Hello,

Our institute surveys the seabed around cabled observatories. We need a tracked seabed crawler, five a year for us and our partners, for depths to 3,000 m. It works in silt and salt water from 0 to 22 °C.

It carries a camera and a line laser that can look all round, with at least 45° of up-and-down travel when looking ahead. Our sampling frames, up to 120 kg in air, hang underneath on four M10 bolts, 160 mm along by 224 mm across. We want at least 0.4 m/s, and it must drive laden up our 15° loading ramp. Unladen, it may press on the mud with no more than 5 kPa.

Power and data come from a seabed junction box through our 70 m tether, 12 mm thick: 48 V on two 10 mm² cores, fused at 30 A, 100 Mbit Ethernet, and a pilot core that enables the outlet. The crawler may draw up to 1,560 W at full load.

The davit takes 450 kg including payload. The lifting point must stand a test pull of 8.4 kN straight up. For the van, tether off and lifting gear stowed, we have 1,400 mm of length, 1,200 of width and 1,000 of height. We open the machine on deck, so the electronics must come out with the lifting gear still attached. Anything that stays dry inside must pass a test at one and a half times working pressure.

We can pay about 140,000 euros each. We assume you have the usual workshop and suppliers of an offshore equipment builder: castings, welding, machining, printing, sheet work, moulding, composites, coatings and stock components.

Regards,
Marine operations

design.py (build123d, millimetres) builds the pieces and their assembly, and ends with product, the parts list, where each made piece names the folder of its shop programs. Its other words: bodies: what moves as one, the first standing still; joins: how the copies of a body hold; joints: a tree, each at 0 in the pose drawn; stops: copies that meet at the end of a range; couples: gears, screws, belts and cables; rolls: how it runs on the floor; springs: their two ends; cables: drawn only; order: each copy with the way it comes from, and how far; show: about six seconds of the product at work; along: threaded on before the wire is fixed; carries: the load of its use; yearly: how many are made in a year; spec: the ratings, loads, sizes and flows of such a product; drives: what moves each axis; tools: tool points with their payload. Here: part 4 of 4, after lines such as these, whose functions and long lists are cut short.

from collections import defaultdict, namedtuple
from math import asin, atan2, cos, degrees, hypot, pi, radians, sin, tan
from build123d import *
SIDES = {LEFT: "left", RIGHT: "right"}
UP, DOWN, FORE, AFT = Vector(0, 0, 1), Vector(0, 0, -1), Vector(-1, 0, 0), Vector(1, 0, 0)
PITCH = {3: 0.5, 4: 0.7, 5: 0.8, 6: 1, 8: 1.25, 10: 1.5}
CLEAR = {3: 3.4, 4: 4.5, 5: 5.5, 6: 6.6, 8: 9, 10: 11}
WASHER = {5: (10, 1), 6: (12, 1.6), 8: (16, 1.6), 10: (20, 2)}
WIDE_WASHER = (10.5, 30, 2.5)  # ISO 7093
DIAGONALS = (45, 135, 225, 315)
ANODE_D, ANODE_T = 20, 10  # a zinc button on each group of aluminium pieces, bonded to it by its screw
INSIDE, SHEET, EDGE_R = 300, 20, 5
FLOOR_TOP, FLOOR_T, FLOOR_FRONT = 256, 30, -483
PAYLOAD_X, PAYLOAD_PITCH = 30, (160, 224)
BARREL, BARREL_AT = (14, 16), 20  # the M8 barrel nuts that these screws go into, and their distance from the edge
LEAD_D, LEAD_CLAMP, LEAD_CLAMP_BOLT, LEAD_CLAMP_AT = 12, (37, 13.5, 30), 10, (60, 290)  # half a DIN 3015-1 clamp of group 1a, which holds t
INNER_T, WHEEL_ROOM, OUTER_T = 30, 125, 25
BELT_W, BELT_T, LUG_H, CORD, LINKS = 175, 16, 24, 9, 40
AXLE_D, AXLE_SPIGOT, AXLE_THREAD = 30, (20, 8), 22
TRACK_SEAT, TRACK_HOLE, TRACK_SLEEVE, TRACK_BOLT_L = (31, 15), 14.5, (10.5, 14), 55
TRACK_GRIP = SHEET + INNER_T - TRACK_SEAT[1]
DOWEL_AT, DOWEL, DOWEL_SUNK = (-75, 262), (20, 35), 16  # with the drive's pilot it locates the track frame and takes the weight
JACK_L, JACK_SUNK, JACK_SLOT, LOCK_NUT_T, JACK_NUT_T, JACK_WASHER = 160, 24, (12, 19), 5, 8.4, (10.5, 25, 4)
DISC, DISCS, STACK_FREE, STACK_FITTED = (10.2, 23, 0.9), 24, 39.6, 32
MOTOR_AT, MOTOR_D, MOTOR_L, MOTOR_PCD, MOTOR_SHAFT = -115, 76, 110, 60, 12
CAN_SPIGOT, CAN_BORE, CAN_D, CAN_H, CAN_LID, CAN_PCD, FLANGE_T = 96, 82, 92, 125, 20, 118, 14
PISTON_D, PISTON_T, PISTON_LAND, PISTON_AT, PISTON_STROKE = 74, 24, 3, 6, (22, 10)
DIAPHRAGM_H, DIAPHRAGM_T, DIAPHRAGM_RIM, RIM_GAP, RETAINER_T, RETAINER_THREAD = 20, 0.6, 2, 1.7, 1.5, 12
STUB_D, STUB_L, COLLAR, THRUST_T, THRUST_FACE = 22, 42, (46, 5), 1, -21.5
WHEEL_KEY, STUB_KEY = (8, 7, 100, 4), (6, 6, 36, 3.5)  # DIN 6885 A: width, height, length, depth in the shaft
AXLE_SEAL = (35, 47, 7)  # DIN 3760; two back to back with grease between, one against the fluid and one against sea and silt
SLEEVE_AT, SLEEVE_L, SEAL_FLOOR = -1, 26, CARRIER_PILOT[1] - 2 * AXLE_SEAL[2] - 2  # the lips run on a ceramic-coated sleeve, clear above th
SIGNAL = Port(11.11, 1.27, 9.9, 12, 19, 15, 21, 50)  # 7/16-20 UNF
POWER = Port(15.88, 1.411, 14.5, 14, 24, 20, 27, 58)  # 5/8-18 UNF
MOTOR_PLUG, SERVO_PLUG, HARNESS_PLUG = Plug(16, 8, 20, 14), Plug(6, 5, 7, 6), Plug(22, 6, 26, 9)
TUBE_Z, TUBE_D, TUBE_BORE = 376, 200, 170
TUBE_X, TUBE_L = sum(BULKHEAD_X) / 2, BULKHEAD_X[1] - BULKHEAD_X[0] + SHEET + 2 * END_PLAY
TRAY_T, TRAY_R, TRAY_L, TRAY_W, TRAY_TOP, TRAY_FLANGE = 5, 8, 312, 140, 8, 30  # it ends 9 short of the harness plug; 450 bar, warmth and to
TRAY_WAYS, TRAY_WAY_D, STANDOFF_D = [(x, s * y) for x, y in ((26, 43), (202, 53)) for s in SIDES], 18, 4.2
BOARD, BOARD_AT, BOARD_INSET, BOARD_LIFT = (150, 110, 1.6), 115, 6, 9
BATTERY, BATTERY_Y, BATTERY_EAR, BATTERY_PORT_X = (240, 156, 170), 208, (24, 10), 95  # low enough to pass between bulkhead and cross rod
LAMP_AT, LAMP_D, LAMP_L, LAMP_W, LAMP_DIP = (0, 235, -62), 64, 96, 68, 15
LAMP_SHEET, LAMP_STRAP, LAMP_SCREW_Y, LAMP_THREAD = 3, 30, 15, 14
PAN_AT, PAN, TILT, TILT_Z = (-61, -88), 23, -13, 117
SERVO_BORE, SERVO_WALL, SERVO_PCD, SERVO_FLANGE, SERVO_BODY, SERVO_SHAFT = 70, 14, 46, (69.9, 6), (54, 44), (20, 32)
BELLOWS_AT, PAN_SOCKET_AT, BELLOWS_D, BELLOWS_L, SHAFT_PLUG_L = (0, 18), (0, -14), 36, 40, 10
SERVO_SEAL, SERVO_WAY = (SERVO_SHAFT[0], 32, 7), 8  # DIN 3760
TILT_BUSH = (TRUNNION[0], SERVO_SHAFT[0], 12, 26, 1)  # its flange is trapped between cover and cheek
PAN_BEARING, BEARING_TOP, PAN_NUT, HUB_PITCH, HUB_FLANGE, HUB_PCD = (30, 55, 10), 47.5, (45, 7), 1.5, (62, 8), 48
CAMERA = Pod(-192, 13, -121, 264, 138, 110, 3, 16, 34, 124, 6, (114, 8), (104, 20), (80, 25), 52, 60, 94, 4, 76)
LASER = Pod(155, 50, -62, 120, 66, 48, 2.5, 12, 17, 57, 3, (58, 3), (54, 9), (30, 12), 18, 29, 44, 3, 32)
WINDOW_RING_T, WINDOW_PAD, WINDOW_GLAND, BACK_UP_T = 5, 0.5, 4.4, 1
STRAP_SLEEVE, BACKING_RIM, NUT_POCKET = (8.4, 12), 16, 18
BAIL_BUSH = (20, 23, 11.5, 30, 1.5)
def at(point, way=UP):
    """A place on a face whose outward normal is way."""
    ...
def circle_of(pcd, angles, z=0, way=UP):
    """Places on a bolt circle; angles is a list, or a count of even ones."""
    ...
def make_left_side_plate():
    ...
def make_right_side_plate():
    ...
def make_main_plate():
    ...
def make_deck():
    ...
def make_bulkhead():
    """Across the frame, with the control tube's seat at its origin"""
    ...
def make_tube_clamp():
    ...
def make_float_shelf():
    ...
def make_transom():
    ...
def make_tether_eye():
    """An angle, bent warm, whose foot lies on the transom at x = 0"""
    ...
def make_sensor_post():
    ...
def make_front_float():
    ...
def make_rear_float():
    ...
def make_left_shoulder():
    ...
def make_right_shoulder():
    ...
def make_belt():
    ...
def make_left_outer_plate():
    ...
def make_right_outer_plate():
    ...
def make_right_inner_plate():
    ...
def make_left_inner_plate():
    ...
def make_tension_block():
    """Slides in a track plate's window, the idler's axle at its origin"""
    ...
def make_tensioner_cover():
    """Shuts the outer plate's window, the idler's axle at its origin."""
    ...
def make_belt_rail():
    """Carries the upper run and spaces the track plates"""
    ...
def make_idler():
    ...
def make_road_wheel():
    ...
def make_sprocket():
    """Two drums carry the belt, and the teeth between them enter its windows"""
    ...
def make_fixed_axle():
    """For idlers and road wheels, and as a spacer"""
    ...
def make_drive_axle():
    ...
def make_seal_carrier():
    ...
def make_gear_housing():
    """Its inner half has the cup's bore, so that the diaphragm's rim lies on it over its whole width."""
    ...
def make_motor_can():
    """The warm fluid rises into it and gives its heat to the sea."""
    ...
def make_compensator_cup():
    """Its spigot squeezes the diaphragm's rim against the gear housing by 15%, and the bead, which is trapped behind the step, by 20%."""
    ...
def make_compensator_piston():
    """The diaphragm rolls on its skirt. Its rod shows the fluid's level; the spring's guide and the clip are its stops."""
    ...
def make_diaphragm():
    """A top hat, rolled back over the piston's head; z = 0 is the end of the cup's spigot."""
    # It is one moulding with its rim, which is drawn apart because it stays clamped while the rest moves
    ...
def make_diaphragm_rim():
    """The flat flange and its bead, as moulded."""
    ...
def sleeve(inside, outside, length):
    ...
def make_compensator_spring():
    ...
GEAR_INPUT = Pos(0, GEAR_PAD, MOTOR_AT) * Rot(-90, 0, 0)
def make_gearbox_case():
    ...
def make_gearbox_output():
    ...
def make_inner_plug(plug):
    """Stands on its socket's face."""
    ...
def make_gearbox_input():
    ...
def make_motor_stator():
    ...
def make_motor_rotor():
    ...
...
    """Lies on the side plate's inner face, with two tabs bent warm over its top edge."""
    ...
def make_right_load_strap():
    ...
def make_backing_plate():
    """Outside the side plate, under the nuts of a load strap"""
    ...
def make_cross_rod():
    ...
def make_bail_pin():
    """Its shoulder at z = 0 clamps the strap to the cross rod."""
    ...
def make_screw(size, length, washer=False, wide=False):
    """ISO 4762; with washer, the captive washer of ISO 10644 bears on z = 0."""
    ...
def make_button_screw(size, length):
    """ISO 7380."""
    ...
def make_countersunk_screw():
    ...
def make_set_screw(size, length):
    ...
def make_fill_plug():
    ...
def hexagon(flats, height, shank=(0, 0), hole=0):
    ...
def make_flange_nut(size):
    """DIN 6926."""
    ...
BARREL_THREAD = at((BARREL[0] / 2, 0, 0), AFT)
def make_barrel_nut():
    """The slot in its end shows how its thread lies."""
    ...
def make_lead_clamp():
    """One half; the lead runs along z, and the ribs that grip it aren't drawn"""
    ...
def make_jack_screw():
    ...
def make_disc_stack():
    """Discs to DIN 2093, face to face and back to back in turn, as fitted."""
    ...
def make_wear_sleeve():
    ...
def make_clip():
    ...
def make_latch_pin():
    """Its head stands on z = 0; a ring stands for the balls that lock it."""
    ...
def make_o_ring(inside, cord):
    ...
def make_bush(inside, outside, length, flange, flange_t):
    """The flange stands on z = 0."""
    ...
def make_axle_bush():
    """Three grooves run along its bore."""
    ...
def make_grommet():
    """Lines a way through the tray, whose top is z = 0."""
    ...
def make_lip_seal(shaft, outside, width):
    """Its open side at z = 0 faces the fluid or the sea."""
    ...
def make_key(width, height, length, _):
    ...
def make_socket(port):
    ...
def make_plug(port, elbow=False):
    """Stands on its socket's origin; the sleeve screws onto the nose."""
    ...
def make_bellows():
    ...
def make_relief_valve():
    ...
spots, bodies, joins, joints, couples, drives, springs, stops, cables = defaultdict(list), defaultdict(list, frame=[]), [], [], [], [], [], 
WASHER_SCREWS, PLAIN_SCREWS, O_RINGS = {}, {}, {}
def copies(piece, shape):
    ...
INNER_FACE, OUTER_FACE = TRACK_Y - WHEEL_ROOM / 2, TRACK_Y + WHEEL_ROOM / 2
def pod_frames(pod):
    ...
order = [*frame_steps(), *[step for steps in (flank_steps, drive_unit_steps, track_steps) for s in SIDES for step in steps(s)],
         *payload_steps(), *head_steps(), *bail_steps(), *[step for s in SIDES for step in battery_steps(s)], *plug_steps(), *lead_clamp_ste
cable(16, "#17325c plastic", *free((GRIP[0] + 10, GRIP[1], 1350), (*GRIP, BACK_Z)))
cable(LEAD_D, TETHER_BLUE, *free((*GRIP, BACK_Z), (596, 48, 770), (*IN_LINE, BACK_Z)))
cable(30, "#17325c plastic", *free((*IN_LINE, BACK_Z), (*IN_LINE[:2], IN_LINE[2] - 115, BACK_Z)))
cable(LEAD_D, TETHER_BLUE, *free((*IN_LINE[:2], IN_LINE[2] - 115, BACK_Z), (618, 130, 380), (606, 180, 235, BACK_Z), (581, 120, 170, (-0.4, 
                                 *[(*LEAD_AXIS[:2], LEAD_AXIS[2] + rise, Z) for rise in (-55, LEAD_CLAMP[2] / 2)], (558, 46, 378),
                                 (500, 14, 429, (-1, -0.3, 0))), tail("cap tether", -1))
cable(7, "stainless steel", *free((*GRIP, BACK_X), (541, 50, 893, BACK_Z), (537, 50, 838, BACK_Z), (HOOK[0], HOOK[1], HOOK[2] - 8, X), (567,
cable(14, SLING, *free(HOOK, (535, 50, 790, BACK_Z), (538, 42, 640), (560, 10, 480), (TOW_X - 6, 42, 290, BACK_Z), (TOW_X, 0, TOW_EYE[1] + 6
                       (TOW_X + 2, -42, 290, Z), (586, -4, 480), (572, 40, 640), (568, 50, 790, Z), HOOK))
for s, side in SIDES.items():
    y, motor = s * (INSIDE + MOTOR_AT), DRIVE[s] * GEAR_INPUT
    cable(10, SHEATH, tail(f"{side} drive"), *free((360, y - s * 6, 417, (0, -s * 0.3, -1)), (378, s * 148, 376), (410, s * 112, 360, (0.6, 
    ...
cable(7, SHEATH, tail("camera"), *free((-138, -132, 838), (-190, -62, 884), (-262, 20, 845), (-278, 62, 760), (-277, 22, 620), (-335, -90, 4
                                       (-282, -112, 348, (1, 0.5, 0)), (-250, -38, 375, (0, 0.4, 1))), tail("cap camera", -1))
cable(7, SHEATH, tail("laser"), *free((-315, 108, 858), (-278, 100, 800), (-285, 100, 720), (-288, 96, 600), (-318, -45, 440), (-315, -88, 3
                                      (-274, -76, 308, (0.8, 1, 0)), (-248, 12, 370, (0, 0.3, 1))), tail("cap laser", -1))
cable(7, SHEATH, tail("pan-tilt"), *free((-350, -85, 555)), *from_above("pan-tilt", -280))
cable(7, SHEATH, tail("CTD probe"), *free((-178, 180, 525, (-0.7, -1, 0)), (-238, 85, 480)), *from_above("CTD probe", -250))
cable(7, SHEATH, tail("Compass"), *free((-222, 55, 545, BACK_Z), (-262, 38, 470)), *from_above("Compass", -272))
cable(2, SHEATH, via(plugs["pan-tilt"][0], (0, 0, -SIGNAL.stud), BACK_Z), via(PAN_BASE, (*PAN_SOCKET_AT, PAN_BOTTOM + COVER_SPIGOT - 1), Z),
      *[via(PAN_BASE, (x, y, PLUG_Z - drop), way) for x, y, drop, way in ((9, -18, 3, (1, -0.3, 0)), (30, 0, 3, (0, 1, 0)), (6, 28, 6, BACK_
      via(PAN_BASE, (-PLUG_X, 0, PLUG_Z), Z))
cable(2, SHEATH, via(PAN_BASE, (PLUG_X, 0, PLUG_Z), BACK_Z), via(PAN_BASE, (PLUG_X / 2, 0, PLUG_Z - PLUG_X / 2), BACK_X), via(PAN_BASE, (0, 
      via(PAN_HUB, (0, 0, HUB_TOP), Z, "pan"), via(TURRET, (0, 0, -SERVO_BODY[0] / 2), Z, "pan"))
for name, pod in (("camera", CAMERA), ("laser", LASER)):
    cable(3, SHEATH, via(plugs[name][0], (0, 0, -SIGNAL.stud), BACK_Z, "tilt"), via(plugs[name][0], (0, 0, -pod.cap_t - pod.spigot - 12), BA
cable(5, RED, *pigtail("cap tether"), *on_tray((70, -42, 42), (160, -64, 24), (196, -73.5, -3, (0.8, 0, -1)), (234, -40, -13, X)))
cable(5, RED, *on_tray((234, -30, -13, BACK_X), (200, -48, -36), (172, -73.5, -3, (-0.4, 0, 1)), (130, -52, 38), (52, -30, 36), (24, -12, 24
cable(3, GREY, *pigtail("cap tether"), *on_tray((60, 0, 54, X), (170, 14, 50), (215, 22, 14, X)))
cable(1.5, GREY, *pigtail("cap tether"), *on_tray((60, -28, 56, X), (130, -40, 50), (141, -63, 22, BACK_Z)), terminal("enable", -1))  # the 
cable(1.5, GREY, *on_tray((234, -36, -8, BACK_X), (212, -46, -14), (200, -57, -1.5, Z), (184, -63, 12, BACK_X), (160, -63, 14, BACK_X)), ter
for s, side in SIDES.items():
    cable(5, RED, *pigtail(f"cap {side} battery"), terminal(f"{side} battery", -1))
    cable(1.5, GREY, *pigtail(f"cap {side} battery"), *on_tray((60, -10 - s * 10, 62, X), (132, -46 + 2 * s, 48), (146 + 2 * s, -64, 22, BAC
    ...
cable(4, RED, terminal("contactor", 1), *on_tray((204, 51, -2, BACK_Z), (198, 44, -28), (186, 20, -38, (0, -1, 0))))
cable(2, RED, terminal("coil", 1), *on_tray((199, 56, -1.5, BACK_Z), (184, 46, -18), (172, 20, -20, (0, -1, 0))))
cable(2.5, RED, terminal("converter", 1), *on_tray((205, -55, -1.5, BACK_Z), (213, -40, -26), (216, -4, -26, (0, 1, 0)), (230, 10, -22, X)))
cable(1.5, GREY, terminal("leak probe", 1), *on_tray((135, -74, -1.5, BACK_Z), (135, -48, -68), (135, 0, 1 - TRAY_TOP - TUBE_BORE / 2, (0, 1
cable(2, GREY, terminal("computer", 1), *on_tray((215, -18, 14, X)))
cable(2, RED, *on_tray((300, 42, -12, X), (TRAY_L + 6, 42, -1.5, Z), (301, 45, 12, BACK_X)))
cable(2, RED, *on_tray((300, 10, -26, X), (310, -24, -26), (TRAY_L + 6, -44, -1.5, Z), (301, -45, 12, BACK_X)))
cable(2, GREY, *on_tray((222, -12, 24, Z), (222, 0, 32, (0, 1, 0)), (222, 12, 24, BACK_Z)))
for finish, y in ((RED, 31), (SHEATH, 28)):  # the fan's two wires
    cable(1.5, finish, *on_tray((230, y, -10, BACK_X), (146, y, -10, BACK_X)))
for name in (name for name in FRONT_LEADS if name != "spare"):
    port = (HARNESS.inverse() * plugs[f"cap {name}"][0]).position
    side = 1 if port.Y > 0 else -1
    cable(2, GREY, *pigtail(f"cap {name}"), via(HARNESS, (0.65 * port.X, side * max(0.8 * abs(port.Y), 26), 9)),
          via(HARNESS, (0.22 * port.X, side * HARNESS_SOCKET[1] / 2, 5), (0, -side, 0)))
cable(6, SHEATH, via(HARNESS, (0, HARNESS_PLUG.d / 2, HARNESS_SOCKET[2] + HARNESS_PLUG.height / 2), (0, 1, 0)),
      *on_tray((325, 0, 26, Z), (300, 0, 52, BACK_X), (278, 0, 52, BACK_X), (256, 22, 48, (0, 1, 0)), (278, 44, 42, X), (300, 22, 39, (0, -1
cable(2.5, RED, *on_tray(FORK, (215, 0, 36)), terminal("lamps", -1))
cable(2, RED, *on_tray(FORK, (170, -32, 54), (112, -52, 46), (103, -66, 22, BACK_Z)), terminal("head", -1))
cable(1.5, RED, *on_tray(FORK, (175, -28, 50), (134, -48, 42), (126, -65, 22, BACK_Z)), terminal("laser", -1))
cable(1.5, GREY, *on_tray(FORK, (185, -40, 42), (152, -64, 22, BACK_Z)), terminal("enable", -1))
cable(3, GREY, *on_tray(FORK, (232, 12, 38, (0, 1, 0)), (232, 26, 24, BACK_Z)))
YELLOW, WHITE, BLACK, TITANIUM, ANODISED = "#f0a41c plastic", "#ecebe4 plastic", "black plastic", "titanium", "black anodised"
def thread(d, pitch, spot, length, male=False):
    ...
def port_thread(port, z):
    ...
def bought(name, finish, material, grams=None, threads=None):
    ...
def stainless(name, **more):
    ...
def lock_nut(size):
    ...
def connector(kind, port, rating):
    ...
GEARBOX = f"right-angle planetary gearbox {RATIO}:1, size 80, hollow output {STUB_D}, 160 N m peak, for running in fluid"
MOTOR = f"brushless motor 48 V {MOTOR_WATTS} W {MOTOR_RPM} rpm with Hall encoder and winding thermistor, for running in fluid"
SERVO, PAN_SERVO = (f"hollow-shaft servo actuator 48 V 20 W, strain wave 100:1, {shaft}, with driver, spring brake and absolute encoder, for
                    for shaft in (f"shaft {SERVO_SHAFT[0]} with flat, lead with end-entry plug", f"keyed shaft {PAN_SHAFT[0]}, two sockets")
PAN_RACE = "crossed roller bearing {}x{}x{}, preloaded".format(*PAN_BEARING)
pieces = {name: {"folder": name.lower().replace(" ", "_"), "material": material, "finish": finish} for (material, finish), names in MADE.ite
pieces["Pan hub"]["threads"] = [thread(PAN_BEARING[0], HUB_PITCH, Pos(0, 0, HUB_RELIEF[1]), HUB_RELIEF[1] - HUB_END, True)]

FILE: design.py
pieces |= {
    **{name: {"bought": f"ISO4762 M{size}x{length} A4", "finish": "stainless steel", "material": "stainless steel 316"} for name, (size, length) in PLAIN_SCREWS.items()},
    **{name: stainless(f"socket cap screw M{size}x{length} A4 with captive washer, ISO 10644", threads=[thread(size, PITCH[size], Pos(), length - WASHER[size][1], True)])
       for name, (size, length) in WASHER_SCREWS.items()},
    **{name: {"bought": f"ORING {inside}x{cord} NBR 90 Shore", "material": "rubber NBR"} for name, (inside, cord) in O_RINGS.items()},
    **connector("Signal", SIGNAL, "8 pins, 7/16-20 UNF"), **connector("Power", POWER, "4 x 40 A and 8 signal pins, 5/8-18 UNF"),
    "Strap screw": stainless("ISO7380 M8x40 A4"), "Cover screw": stainless("ISO7380 M5x16 A4"), "Pin screw": stainless("ISO10642 M8x45 A4"), "Set screw": stainless("ISO4026 M6x10 A4"),
    "Sealing screw": stainless("ISO4762 M4x16 A4 with O-ring under the head"), "Bleed screw": stainless("ISO7380 M6x12 A4 with O-ring under the head"),
    "Clamp nut": lock_nut(6), "Flange nut": lock_nut(8), "Track nut": lock_nut(10),
    "Barrel nut": stainless("barrel nut M8, {} x {}, A4".format(*BARREL), threads=[thread(8, PITCH[8], BARREL_THREAD, BARREL[0])]),
    "Track bolt": stainless(f"socket cap screw M10x{TRACK_BOLT_L} A4 with large captive washer, ISO 10644", threads=[thread(10, PITCH[10], Pos(), TRACK_BOLT_L - WIDE_WASHER[2], True)]),
    "Track sleeve": stainless("spacer sleeve {} x {} x {} A4".format(*TRACK_SLEEVE, TRACK_GRIP)), "Wide washer": stainless("large washer ISO 7093 10.5 A4"),
    "Lead clamp": bought(f"half of a cable clamp DIN 3015-1, group 1a, ribbed bore {LEAD_D}", BLACK, "PP"),
    "Strap sleeve": stainless(f"spacer sleeve {STRAP_SLEEVE[0]} x {STRAP_SLEEVE[1]} x {SHEET} A4"), "Dowel": stainless("ISO2338 {}x{} A4".format(*DOWEL)),
    "Jack screw": stainless(f"ROD M10x{JACK_L} A4"), "Lock nut": stainless("ISO4035 M10"), "Jack nut": stainless("ISO4032 M10"), "Jack washer": stainless("heavy washer DIN 7349 10.5 A4"),
    "Disc spring stack": stainless(f"stack of {DISCS} disc springs {DISC[1]} x {DISC[0]} x {DISC[2]} in 316, free length {STACK_FREE}, fitted {STACK_FITTED}"),
    "Anode": bought(f"zinc button anode {ANODE_D} x {ANODE_T} for an M6 screw", "zinc steel", "zinc"),
    **dict.fromkeys(("Diaphragm", "Diaphragm rim"), bought(f"fabric-reinforced rolling diaphragm with beaded rim, bore {CAN_BORE}, piston {PISTON_D}, height {DIAPHRAGM_H}",
                                                            "black rubber", "rubber NBR")),
    "Retainer plate": stainless(f"retainer plate for a rolling diaphragm, {PISTON_D - 4} x {RETAINER_T}"), "Retainer screw": stainless("ISO7380 M5x12 A4"),
    "Wear sleeve": stainless(f"shaft sleeve {AXLE_D}x{AXLE_SEAL[0]}x{SLEEVE_L} in 316, with a plunge-ground chromium oxide coat, h9"),
    "Pan bearing outer": bought(PAN_RACE, "steel", "bearing steel 100Cr6"), "Pan bearing inner": bought(PAN_RACE, "steel", "bearing steel 100Cr6"),
    "Hub nut": bought("self-locking shaft nut KM 6, M30 x 1.5", "steel", "steel C45", threads=[thread(PAN_BEARING[0], HUB_PITCH, Pos(0, 0, PAN_NUT[1]), PAN_NUT[1])]),
    "Motor plug": bought("keyed plug, 3 x 30 A and 6 signal pins", BLACK, "PBT-GF30"), "Servo plug": bought("keyed miniature plug, 4 pins, 2 A, end entry", BLACK, "PBT-GF30"),
    "Harness socket": bought("keyed socket, 40 pins, 3 A, with flange", BLACK, "PBT-GF30"), "Harness plug": bought("keyed plug, 40 pins, 3 A, side entry", BLACK, "PBT-GF30"),
    "Latch pin": stainless("self-locking ball lock pin 10 x 20, stainless"),
    "Rod clip": stainless("DIN6799 8 A4"), "Standoff": {"bought": f"STANDOFF M3x{BOARD_LIFT + TRAY_T}"},
    "Fill plug": stainless("fill plug M10 with check valve and O-ring", threads=[thread(10, PITCH[10], Pos(), CAN_LID, True)]),
    "Shaft plug": stainless(f"expanding sealing plug {SERVO_WAY} x {SHAFT_PLUG_L}"),
    "Bellows": bought("spring bellows compensator 30 ml with fill valve and O-ring, 7/16-20 UNF", BLACK, "acetal (POM)", 60, [thread(SIGNAL.thread, SIGNAL.pitch, Pos(), SIGNAL.stud, True)]),
    "Relief valve": bought("pressure relief valve 0.6 bar with vacuum port and O-ring, 7/16-20 UNF", TITANIUM, "titanium grade 2",
                           threads=[thread(SIGNAL.thread, SIGNAL.pitch, Pos(), SIGNAL.stud, True)]),
    "Wheel key": stainless("parallel key DIN 6885 A 8x7x100"), "Stub key": bought("parallel key DIN 6885 A 6x6x36", "steel", "steel C45"),
    "Axle bush": bought("flanged polymer bush 30x34x26, water lubricated, with flushing grooves", "dark grey plastic", "acetal (POM)"),
    "Bail bush": bought("flanged polymer bush 20x23x11.5", "dark grey plastic", "acetal (POM)"),
    "Tilt bush": bought("flanged polymer bush 18x20x12", "dark grey plastic", "acetal (POM)"),
    "Thrust washer": bought("polymer thrust washer 36x47x1", "dark grey plastic", "PEEK"),
    "Grommet": bought(f"rubber grommet for a hole of {TRAY_WAY_D} in sheet {TRAY_T}", "black rubber", "rubber EPDM"),
    "Axle seal": bought("lip seal DIN 3760 35x47x7 FKM", "black rubber", "rubber FKM"), "Servo seal": bought("lip seal DIN 3760 20x32x7 FKM", "black rubber", "rubber FKM"),
    "Belt": bought(f"rubber track belt {BELT_W} x 51 x {LINKS}, steel cords and embedded links", "black rubber", "rubber NR", 14500),
    "Gearbox case": stainless(GEARBOX, grams=3300, threads=[thread(5, PITCH[5], GEAR_INPUT * p, 12) for p in circle_of(MOTOR_PCD, DIAGONALS)]),
    "Gearbox output": bought(GEARBOX, "steel", "alloy steel 42CrMo4"), "Gearbox input": bought(GEARBOX, "steel", "alloy steel 42CrMo4"),
    "Motor stator": bought(MOTOR, "black paint", "aluminium 6061-T6", 1900), "Motor rotor": bought(MOTOR, "steel", "steel C45", 700),
    "Servo case": bought(SERVO, "aluminium", "aluminium 6061-T6", 380, [thread(4, PITCH[4], p, 10) for p in circle_of(SERVO_PCD, 4)]),
    "Servo output": stainless(SERVO, grams=170),
    "Pan servo case": bought(PAN_SERVO, "aluminium", "aluminium 6061-T6", 380), "Pan servo output": stainless(PAN_SERVO, grams=170),
    "Control tube": bought(f"filament-wound carbon fibre tube {TUBE_D} x {TUBE_BORE} x {TUBE_L}", BLACK, "carbon fibre epoxy", 4600),
    "Battery": bought("subsea lithium battery pack 12S 48 V 40 Ah in an oil-filled hard case, with balancer, thermistors, CAN and a switch that an enable loop closes",
                      "dark grey plastic", "PVC", 13500, [thread(POWER.thread, POWER.pitch, Pos(BATTERY_PORT_X, 0, BATTERY[2]), POWER.stud + 2)]),
    "Computer": bought("embedded computer 5 V 10 W with CAN and Ethernet", "aluminium", "aluminium 6061-T6", 160),
    "Ethernet switch": bought("Ethernet switch with serial device server 12 V 4 W", "blue paint", "aluminium 6061-T6", 150),
    "Motor driver": bought("brushless motor driver 48 V 15 A, 30 A peak, CAN, with thermistor input", "red paint", "aluminium 6061-T6", 170),
    "Fan": bought("fan 40 x 40 x 10 on a foot, 12 V 1 W", BLACK, "PBT-GF30", 20),
    "Contactor": bought("DC contactor 60 V 80 A, coil 48 V 2 W", BLACK, "PBT-GF30", 150),
    "Converter": bought("DC-DC converter 48 V to 12 and 5 V, 60 W", "aluminium", "aluminium 6061-T6", 200),
    "Charger": bought("buck-boost charger, 36 to 60 V and 22 A at most in, 48 V 17 A out, constant current and voltage, fused, reverse blocking, with enable input",
                      "aluminium", "aluminium 6061-T6", 120),
    "Lamp": bought("subsea LED lamp 48 V 70 W neutral white, 600 bar", ANODISED, "aluminium 6061-T6", 650,
                   port_thread(SIGNAL, LAMP_L / 2) + [thread(6, PITCH[6], at((0, s * LAMP_W / 2, 0), (0, s, 0)), LAMP_THREAD) for s in SIDES]),
    "CTD probe": bought("conductivity, temperature and depth sensor 12 V 0.5 W", TITANIUM, "titanium grade 2", 750, port_thread(SIGNAL, 0)),
    "Compass": bought("compass and attitude sensor 12 V 0.5 W in acetal housing", BLACK, "acetal (POM)", 220, port_thread(SIGNAL, 0)),
    "Camera module": bought("network camera module with lens 12 V 5 W", BLACK, "aluminium 6061-T6", 600),
    "Laser module": bought("line laser module 520 nm 48 V 1 W", BLACK, "aluminium 6061-T6", 70),
    **{f"{name} window": bought(f"sapphire window {pod.window[0]} x {pod.window[1]}", "clear", "glass") for name, pod in (("Camera", CAMERA), ("Laser", LASER))},
    **{f"{name} back-up ring": bought(f"PTFE back-up ring {pod.window[0]} x {pod.window[0] + 4} x {BACK_UP_T}", WHITE, "PTFE") for name, pod in (("Camera", CAMERA), ("Laser", LASER))},
    **{f"{name} window pad": bought(f"PEEK shim ring {pod.aperture} x {pod.window[0]} x {WINDOW_PAD}", WHITE, "PEEK") for name, pod in (("Camera", CAMERA), ("Laser", LASER))},
}

if __name__ == "__main__":
    assembly = Compound(children=[
        *copies("Main plate", make_main_plate()),  # Main plate
        *copies("Bulkhead", make_bulkhead()),  # Bulkhead
        *copies("Barrel nut", make_barrel_nut()),  # Barrel nut
        *copies("Left side plate", make_left_side_plate()),  # Left side plate
        *copies("Deck", make_deck()),  # Deck
        *copies("Lamp bracket", make_lamp_bracket()),  # Lamp bracket
        *copies("Lamp", make_lamp()),  # Lamp
        *copies("Anode", sleeve(CLEAR[6], ANODE_D, ANODE_T)),  # Anode
        *copies("Signal socket", make_socket(SIGNAL)),  # Signal socket
        *copies("Transom", make_transom()),  # Transom
        *copies("Right side plate", make_right_side_plate()),  # Right side plate
        *copies("Tether eye", make_tether_eye()),  # Tether eye
        *copies("Lead clamp", make_lead_clamp()),  # Lead clamp
        *copies("Clamp nut", make_flange_nut(6)),  # Clamp nut
        *copies("Sensor post", make_sensor_post()),  # Sensor post
        *copies("Left load strap", make_left_load_strap()),  # Left load strap
        *copies("Strap screw", make_button_screw(8, 40)),  # Strap screw
        *copies("Strap sleeve", sleeve(*STRAP_SLEEVE, SHEET)),  # Strap sleeve
        *copies("Backing plate", make_backing_plate()),  # Backing plate
        *copies("Flange nut", make_flange_nut(8)),  # Flange nut
        *copies("Left shoulder", make_left_shoulder()),  # Left shoulder
        *copies("Right load strap", make_right_load_strap()),  # Right load strap
        *copies("Right shoulder", make_right_shoulder()),  # Right shoulder
        *copies("Seal carrier", make_seal_carrier()),  # Seal carrier
        *copies("Gearbox case", make_gearbox_case()),  # Gearbox case
        *copies("Gearbox output", make_gearbox_output()),  # Gearbox output
        *copies("Gearbox input", make_gearbox_input()),  # Gearbox input
        *copies("Motor stator", make_motor_stator()),  # Motor stator
        *copies("Motor rotor", make_motor_rotor()),  # Motor rotor
        *copies("Motor plug", make_inner_plug(MOTOR_PLUG)),  # Motor plug
        *copies("Drive axle", make_drive_axle()),  # Drive axle
        *copies("Wear sleeve", make_wear_sleeve()),  # Wear sleeve
        *copies("Stub key", make_key(*STUB_KEY)),  # Stub key
        *copies("Axle seal", make_lip_seal(*AXLE_SEAL)),  # Axle seal
        *copies("Thrust washer", sleeve(AXLE_SEAL[0] + 1, AXLE_SEAL[1], THRUST_T)),  # Thrust washer
        *copies("Gear housing", make_gear_housing()),  # Gear housing
        *copies("Motor can", make_motor_can()),  # Motor can
        *copies("Power socket", make_socket(POWER)),  # Power socket
        *copies("Compensator cup", make_compensator_cup()),  # Compensator cup
        *copies("Compensator spring", make_compensator_spring()),  # Compensator spring
        *copies("Compensator piston", make_compensator_piston()),  # Compensator piston
        *copies("Diaphragm", make_diaphragm()),  # Diaphragm
        *copies("Diaphragm rim", make_diaphragm_rim()),  # Diaphragm rim
        *copies("Retainer plate", sleeve(CLEAR[5], PISTON_D - 4, RETAINER_T)),  # Retainer plate
        *copies("Retainer screw", make_button_screw(5, 12)),  # Retainer screw
        *copies("Rod clip", make_clip()),  # Rod clip
        *copies("Fill plug", make_fill_plug()),  # Fill plug
        *copies("Bleed screw", make_button_screw(6, 12)),  # Bleed screw
        *copies("Dowel", sleeve(0, *DOWEL)),  # Dowel
        *copies("Track sleeve", sleeve(*TRACK_SLEEVE, TRACK_GRIP)),  # Track sleeve
        *copies("Track bolt", make_screw(10, TRACK_BOLT_L, washer=True, wide=True)),  # Track bolt
        *copies("Wide washer", sleeve(*WIDE_WASHER)),  # Wide washer
        *copies("Track nut", make_flange_nut(10)),  # Track nut
        *copies("Left inner plate", make_left_inner_plate()),  # Left inner plate
        *copies("Left outer plate", make_left_outer_plate()),  # Left outer plate
        *copies("Axle bush", make_axle_bush()),  # Axle bush
        *copies("Belt rail", make_belt_rail()),  # Belt rail
        *copies("Fixed axle", make_fixed_axle()),  # Fixed axle
        *copies("Wheel key", make_key(*WHEEL_KEY)),  # Wheel key
        *copies("Sprocket", make_sprocket()),  # Sprocket
        *copies("Road wheel", make_road_wheel()),  # Road wheel
        *copies("Idler", make_idler()),  # Idler
        *copies("Tension block", make_tension_block()),  # Tension block
        *copies("Jack screw", make_jack_screw()),  # Jack screw
        *copies("Lock nut", hexagon(16, LOCK_NUT_T, hole=10)),  # Lock nut
        *copies("Jack nut", hexagon(16, JACK_NUT_T, hole=10)),  # Jack nut
        *copies("Jack washer", sleeve(*JACK_WASHER)),  # Jack washer
        *copies("Disc spring stack", make_disc_stack()),  # Disc spring stack
        *copies("Tensioner cover", make_tensioner_cover()),  # Tensioner cover
        *copies("Cover screw", make_button_screw(5, 16)),  # Cover screw
        *copies("Belt", make_belt()),  # Belt
        *copies("Right inner plate", make_right_inner_plate()),  # Right inner plate
        *copies("Right outer plate", make_right_outer_plate()),  # Right outer plate
        *copies("Probe saddle", make_probe_saddle()),  # Probe saddle
        *copies("Probe cap", make_probe_cap()),  # Probe cap
        *copies("CTD probe", make_probe("CTD probe")),  # CTD probe
        *copies("Compass", make_probe("Compass")),  # Compass
        *copies("Tube clamp", make_tube_clamp()),  # Tube clamp
        *copies("Rear cap", make_rear_cap()),  # Rear cap
        *copies("Relief valve", make_relief_valve()),  # Relief valve
        *copies("Electronics tray", make_electronics_tray()),  # Electronics tray
        *copies("Standoff", sleeve(3, STANDOFF_D, BOARD_LIFT + TRAY_T)),  # Standoff
        *copies("Grommet", make_grommet()),  # Grommet
        *copies("Computer", make_module("Computer")),  # Computer
        *copies("Ethernet switch", make_module("Ethernet switch")),  # Ethernet switch
        *copies("Motor driver", make_module("Motor driver")),  # Motor driver
        *copies("Contactor", make_module("Contactor")),  # Contactor
        *copies("Converter", make_module("Converter")),  # Converter
        *copies("Charger", make_module("Charger")),  # Charger
        *copies("Fan", make_fan()),  # Fan
        *copies("Control tube", make_control_tube()),  # Control tube
        *copies("End ring", make_end_ring()),  # End ring
        *copies("Power board", make_power_board()),  # Power board
        *copies("Front cap", make_front_cap()),  # Front cap
        *copies("Harness socket", make_harness_socket()),  # Harness socket
        *copies("Harness plug", make_inner_plug(HARNESS_PLUG)),  # Harness plug
        *copies("Battery", make_battery()),  # Battery
        *copies("Pan housing", make_pan_housing()),  # Pan housing
        *copies("Pan hub", make_pan_hub()),  # Pan hub
        *copies("Pan bearing outer", make_bearing_ring(inner=False)),  # Pan bearing outer
        *copies("Pan bearing inner", make_bearing_ring(inner=True)),  # Pan bearing inner
        *copies("Hub nut", make_hub_nut()),  # Hub nut
        *copies("Bearing clamp", make_bearing_clamp()),  # Bearing clamp
        *copies("Pan servo case", make_pan_servo_case()),  # Pan servo case
        *copies("Pan servo output", make_pan_servo_output()),  # Pan servo output
        *copies("Servo plug", make_inner_plug(SERVO_PLUG)),  # Servo plug
        *copies("Servo case", make_servo_case()),  # Servo case
        *copies("Servo output", make_servo_output()),  # Servo output
        *copies("Servo seal", make_lip_seal(*SERVO_SEAL)),  # Servo seal
        *copies("Sealing screw", make_screw(4, 16)),  # Sealing screw
        *copies("Pan cover", make_pan_cover()),  # Pan cover
        *copies("Bellows", make_bellows()),  # Bellows
        *copies("Tilt housing", make_tilt_housing()),  # Tilt housing
        *copies("Shaft plug", sleeve(0, SERVO_WAY, SHAFT_PLUG_L)),  # Shaft plug
        *copies("Tilt cover", make_tilt_cover()),  # Tilt cover
        *copies("Tilt bush", make_bush(*TILT_BUSH)),  # Tilt bush
        *copies("Yoke", make_yoke()),  # Yoke
        *copies("Yoke cap", make_yoke_cap()),  # Yoke cap
        *copies("Set screw", make_set_screw(6, 10)),  # Set screw
        *copies("Sensor bar", make_sensor_bar()),  # Sensor bar
        *copies("Camera clamp", make_camera_clamp()),  # Camera clamp
        *copies("Camera cap", make_camera_cap()),  # Camera cap
        *copies("Camera module", pod_module(CAMERA)),  # Camera module
        *copies("Camera pod", make_camera_pod()),  # Camera pod
        *copies("Camera window pad", sleeve(CAMERA.aperture, CAMERA.window[0], WINDOW_PAD)),  # Camera window pad
        *copies("Camera window", sleeve(0, *CAMERA.window)),  # Camera window
        *copies("Camera back-up ring", sleeve(CAMERA.window[0], CAMERA.window[0] + 4, BACK_UP_T)),  # Camera back-up ring
        *copies("Camera window ring", make_camera_window_ring()),  # Camera window ring
        *copies("Camera clamp cap", make_camera_clamp_cap()),  # Camera clamp cap
        *copies("Laser clamp", make_laser_clamp()),  # Laser clamp
        *copies("Laser cap", make_laser_cap()),  # Laser cap
        *copies("Laser module", pod_module(LASER)),  # Laser module
        *copies("Laser pod", make_laser_pod()),  # Laser pod
        *copies("Laser window pad", sleeve(LASER.aperture, LASER.window[0], WINDOW_PAD)),  # Laser window pad
        *copies("Laser window", sleeve(0, *LASER.window)),  # Laser window
        *copies("Laser back-up ring", sleeve(LASER.window[0], LASER.window[0] + 4, BACK_UP_T)),  # Laser back-up ring
        *copies("Laser window ring", make_laser_window_ring()),  # Laser window ring
        *copies("Laser clamp cap", make_laser_clamp_cap()),  # Laser clamp cap
        *copies("Signal plug", make_plug(SIGNAL)),  # Signal plug
        *copies("Signal angle plug", make_plug(SIGNAL, elbow=True)),  # Signal angle plug
        *copies("Switch plug", make_plug(SIGNAL)),  # Switch plug
        *copies("Power plug", make_plug(POWER)),  # Power plug
        *copies("Power angle plug", make_plug(POWER, elbow=True)),  # Power angle plug
        *copies("Float shelf", make_float_shelf()),  # Float shelf
        *copies("Front float", make_front_float()),  # Front float
        *copies("Rear float", make_rear_float()),  # Rear float
        *copies("Left bail leg", make_left_bail_leg()),  # Left bail leg
        *copies("Right bail leg", make_right_bail_leg()),  # Right bail leg
        *copies("Bail eye", make_bail_eye()),  # Bail eye
        *copies("Bail brace", make_bail_brace()),  # Bail brace
        *copies("Bail bush", make_bush(*BAIL_BUSH)),  # Bail bush
        *copies("Cross rod", make_cross_rod()),  # Cross rod
        *copies("Bail pin", make_bail_pin()),  # Bail pin
        *copies("Pin screw", make_countersunk_screw()),  # Pin screw
        *copies("Latch pin", make_latch_pin()),  # Latch pin
        *copies("O ring 30x2.5", make_o_ring(30, 2.5)),  # O ring 30x2.5
        *copies("O ring 44x2.5", make_o_ring(44, 2.5)),  # O ring 44x2.5
        *copies("O ring 66x2.5", make_o_ring(66, 2.5)),  # O ring 66x2.5
        *copies("O ring 80x2.5", make_o_ring(80, 2.5)),  # O ring 80x2.5
        *copies("O ring 91x3", make_o_ring(91, 3)),  # O ring 91x3
        *copies("O ring 99x3", make_o_ring(99, 3)),  # O ring 99x3
        *copies("O ring 105x3", make_o_ring(105, 3)),  # O ring 105x3
        *copies("O ring 148x3.5", make_o_ring(148, 3.5)),  # O ring 148x3.5
        *copies("O ring 166x2.5", make_o_ring(166, 2.5)),  # O ring 166x2.5
        *copies("Screw M3x8", make_screw(3, 8)),  # Screw M3x8
        *copies("Screw M3x10", make_screw(3, 10)),  # Screw M3x10
        *copies("Screw M3x14", make_screw(3, 14)),  # Screw M3x14
        *copies("Screw M3x20", make_screw(3, 20)),  # Screw M3x20
        *copies("Screw M4x10", make_screw(4, 10)),  # Screw M4x10
        *copies("Screw M4x12", make_screw(4, 12)),  # Screw M4x12
        *copies("Screw M5x12", make_screw(5, 12)),  # Screw M5x12
        *copies("Screw M5x30", make_screw(5, 30)),  # Screw M5x30
        *copies("Screw M5x120", make_screw(5, 120)),  # Screw M5x120
        *copies("Screw M6x12", make_screw(6, 12)),  # Screw M6x12
        *copies("Screw M6x20", make_screw(6, 20)),  # Screw M6x20
        *copies("Screw M6x25", make_screw(6, 25)),  # Screw M6x25
        *copies("Screw M6x30", make_screw(6, 30)),  # Screw M6x30
        *copies("Screw M8x40", make_screw(8, 40)),  # Screw M8x40
        *copies("Washer screw M5x30", make_screw(5, 30, washer=True)),  # Washer screw M5x30
        *copies("Washer screw M6x25", make_screw(6, 25, washer=True)),  # Washer screw M6x25
        *copies("Washer screw M6x30", make_screw(6, 30, washer=True)),  # Washer screw M6x30
        *copies("Washer screw M6x35", make_screw(6, 35, washer=True)),  # Washer screw M6x35
        *copies("Washer screw M6x40", make_screw(6, 40, washer=True)),  # Washer screw M6x40
        *copies("Washer screw M6x50", make_screw(6, 50, washer=True)),  # Washer screw M6x50
        *copies("Washer screw M6x60", make_screw(6, 60, washer=True)),  # Washer screw M6x60
        *copies("Washer screw M8x25", make_screw(8, 25, washer=True)),  # Washer screw M8x25
        *copies("Washer screw M8x30", make_screw(8, 30, washer=True)),  # Washer screw M8x30
        *copies("Washer screw M8x40", make_screw(8, 40, washer=True)),  # Washer screw M8x40
        *copies("Washer screw M8x55", make_screw(8, 55, washer=True)),  # Washer screw M8x55
        *copies("Washer screw M8x60", make_screw(8, 60, washer=True)),  # Washer screw M8x60
        *copies("Washer screw M8x70", make_screw(8, 70, washer=True)),  # Washer screw M8x70
        *copies("Washer screw M10x110", make_screw(10, 110, washer=True)),  # Washer screw M10x110
        *copies("Washer screw M10x140", make_screw(10, 140, washer=True)),  # Washer screw M10x140
    ])

product = {
    "name": "Tracked seabed crawler",
    "yearly": 5,
    "pieces": pieces,
    "bodies": bodies,
    # The small bushes, seals, keys, dowels and plugs come oversize for their press fits, and are drawn at the size of their seats
    "joins": joins,
    "joints": joints,
    "stops": stops,
    "couples": couples,
    "springs": springs,
    "drives": drives,
    "rolls": {"along": tuple(FORE), "wheels": [[f"{side} track", f"Sprocket-{k}"] for k, side in enumerate(SIDES.values(), 1)]},
    "tools": [{"on": "Main plate-1", "at": [PAYLOAD_X, 0, FLOOR_TOP - FLOOR_T], "payload_kg": 120},
              {"on": "Camera pod-1", "at": tuple(pod_frames(CAMERA)[0].position), "payload_kg": 0}],
    "carries": [{"on": ["Main plate-1"], "newtons": 1200}],
    "cables": cables,
    "order": order,
    "show": [{"move": {"bail": 90}, "seconds": 1}, {"light": True, "seconds": 0.3},
             {"move": {"roll": 700, "pan": -PAN}, "seconds": 2, "steady": True},
             {"move": {"pan": -60, "tilt": -15}, "seconds": 1.2}, {"move": {"pan": 20, "tilt": 10}, "seconds": 1.5}],
    "spec": {"grams": 280000, "size": [None, 2 * (OUTER_FACE + OUTER_T), None], "volts": 48, "watts": 1560,
             "loads": [{"on": "Bail eye-1", "newtons": 8400, "way": tuple(UP)}]},
}
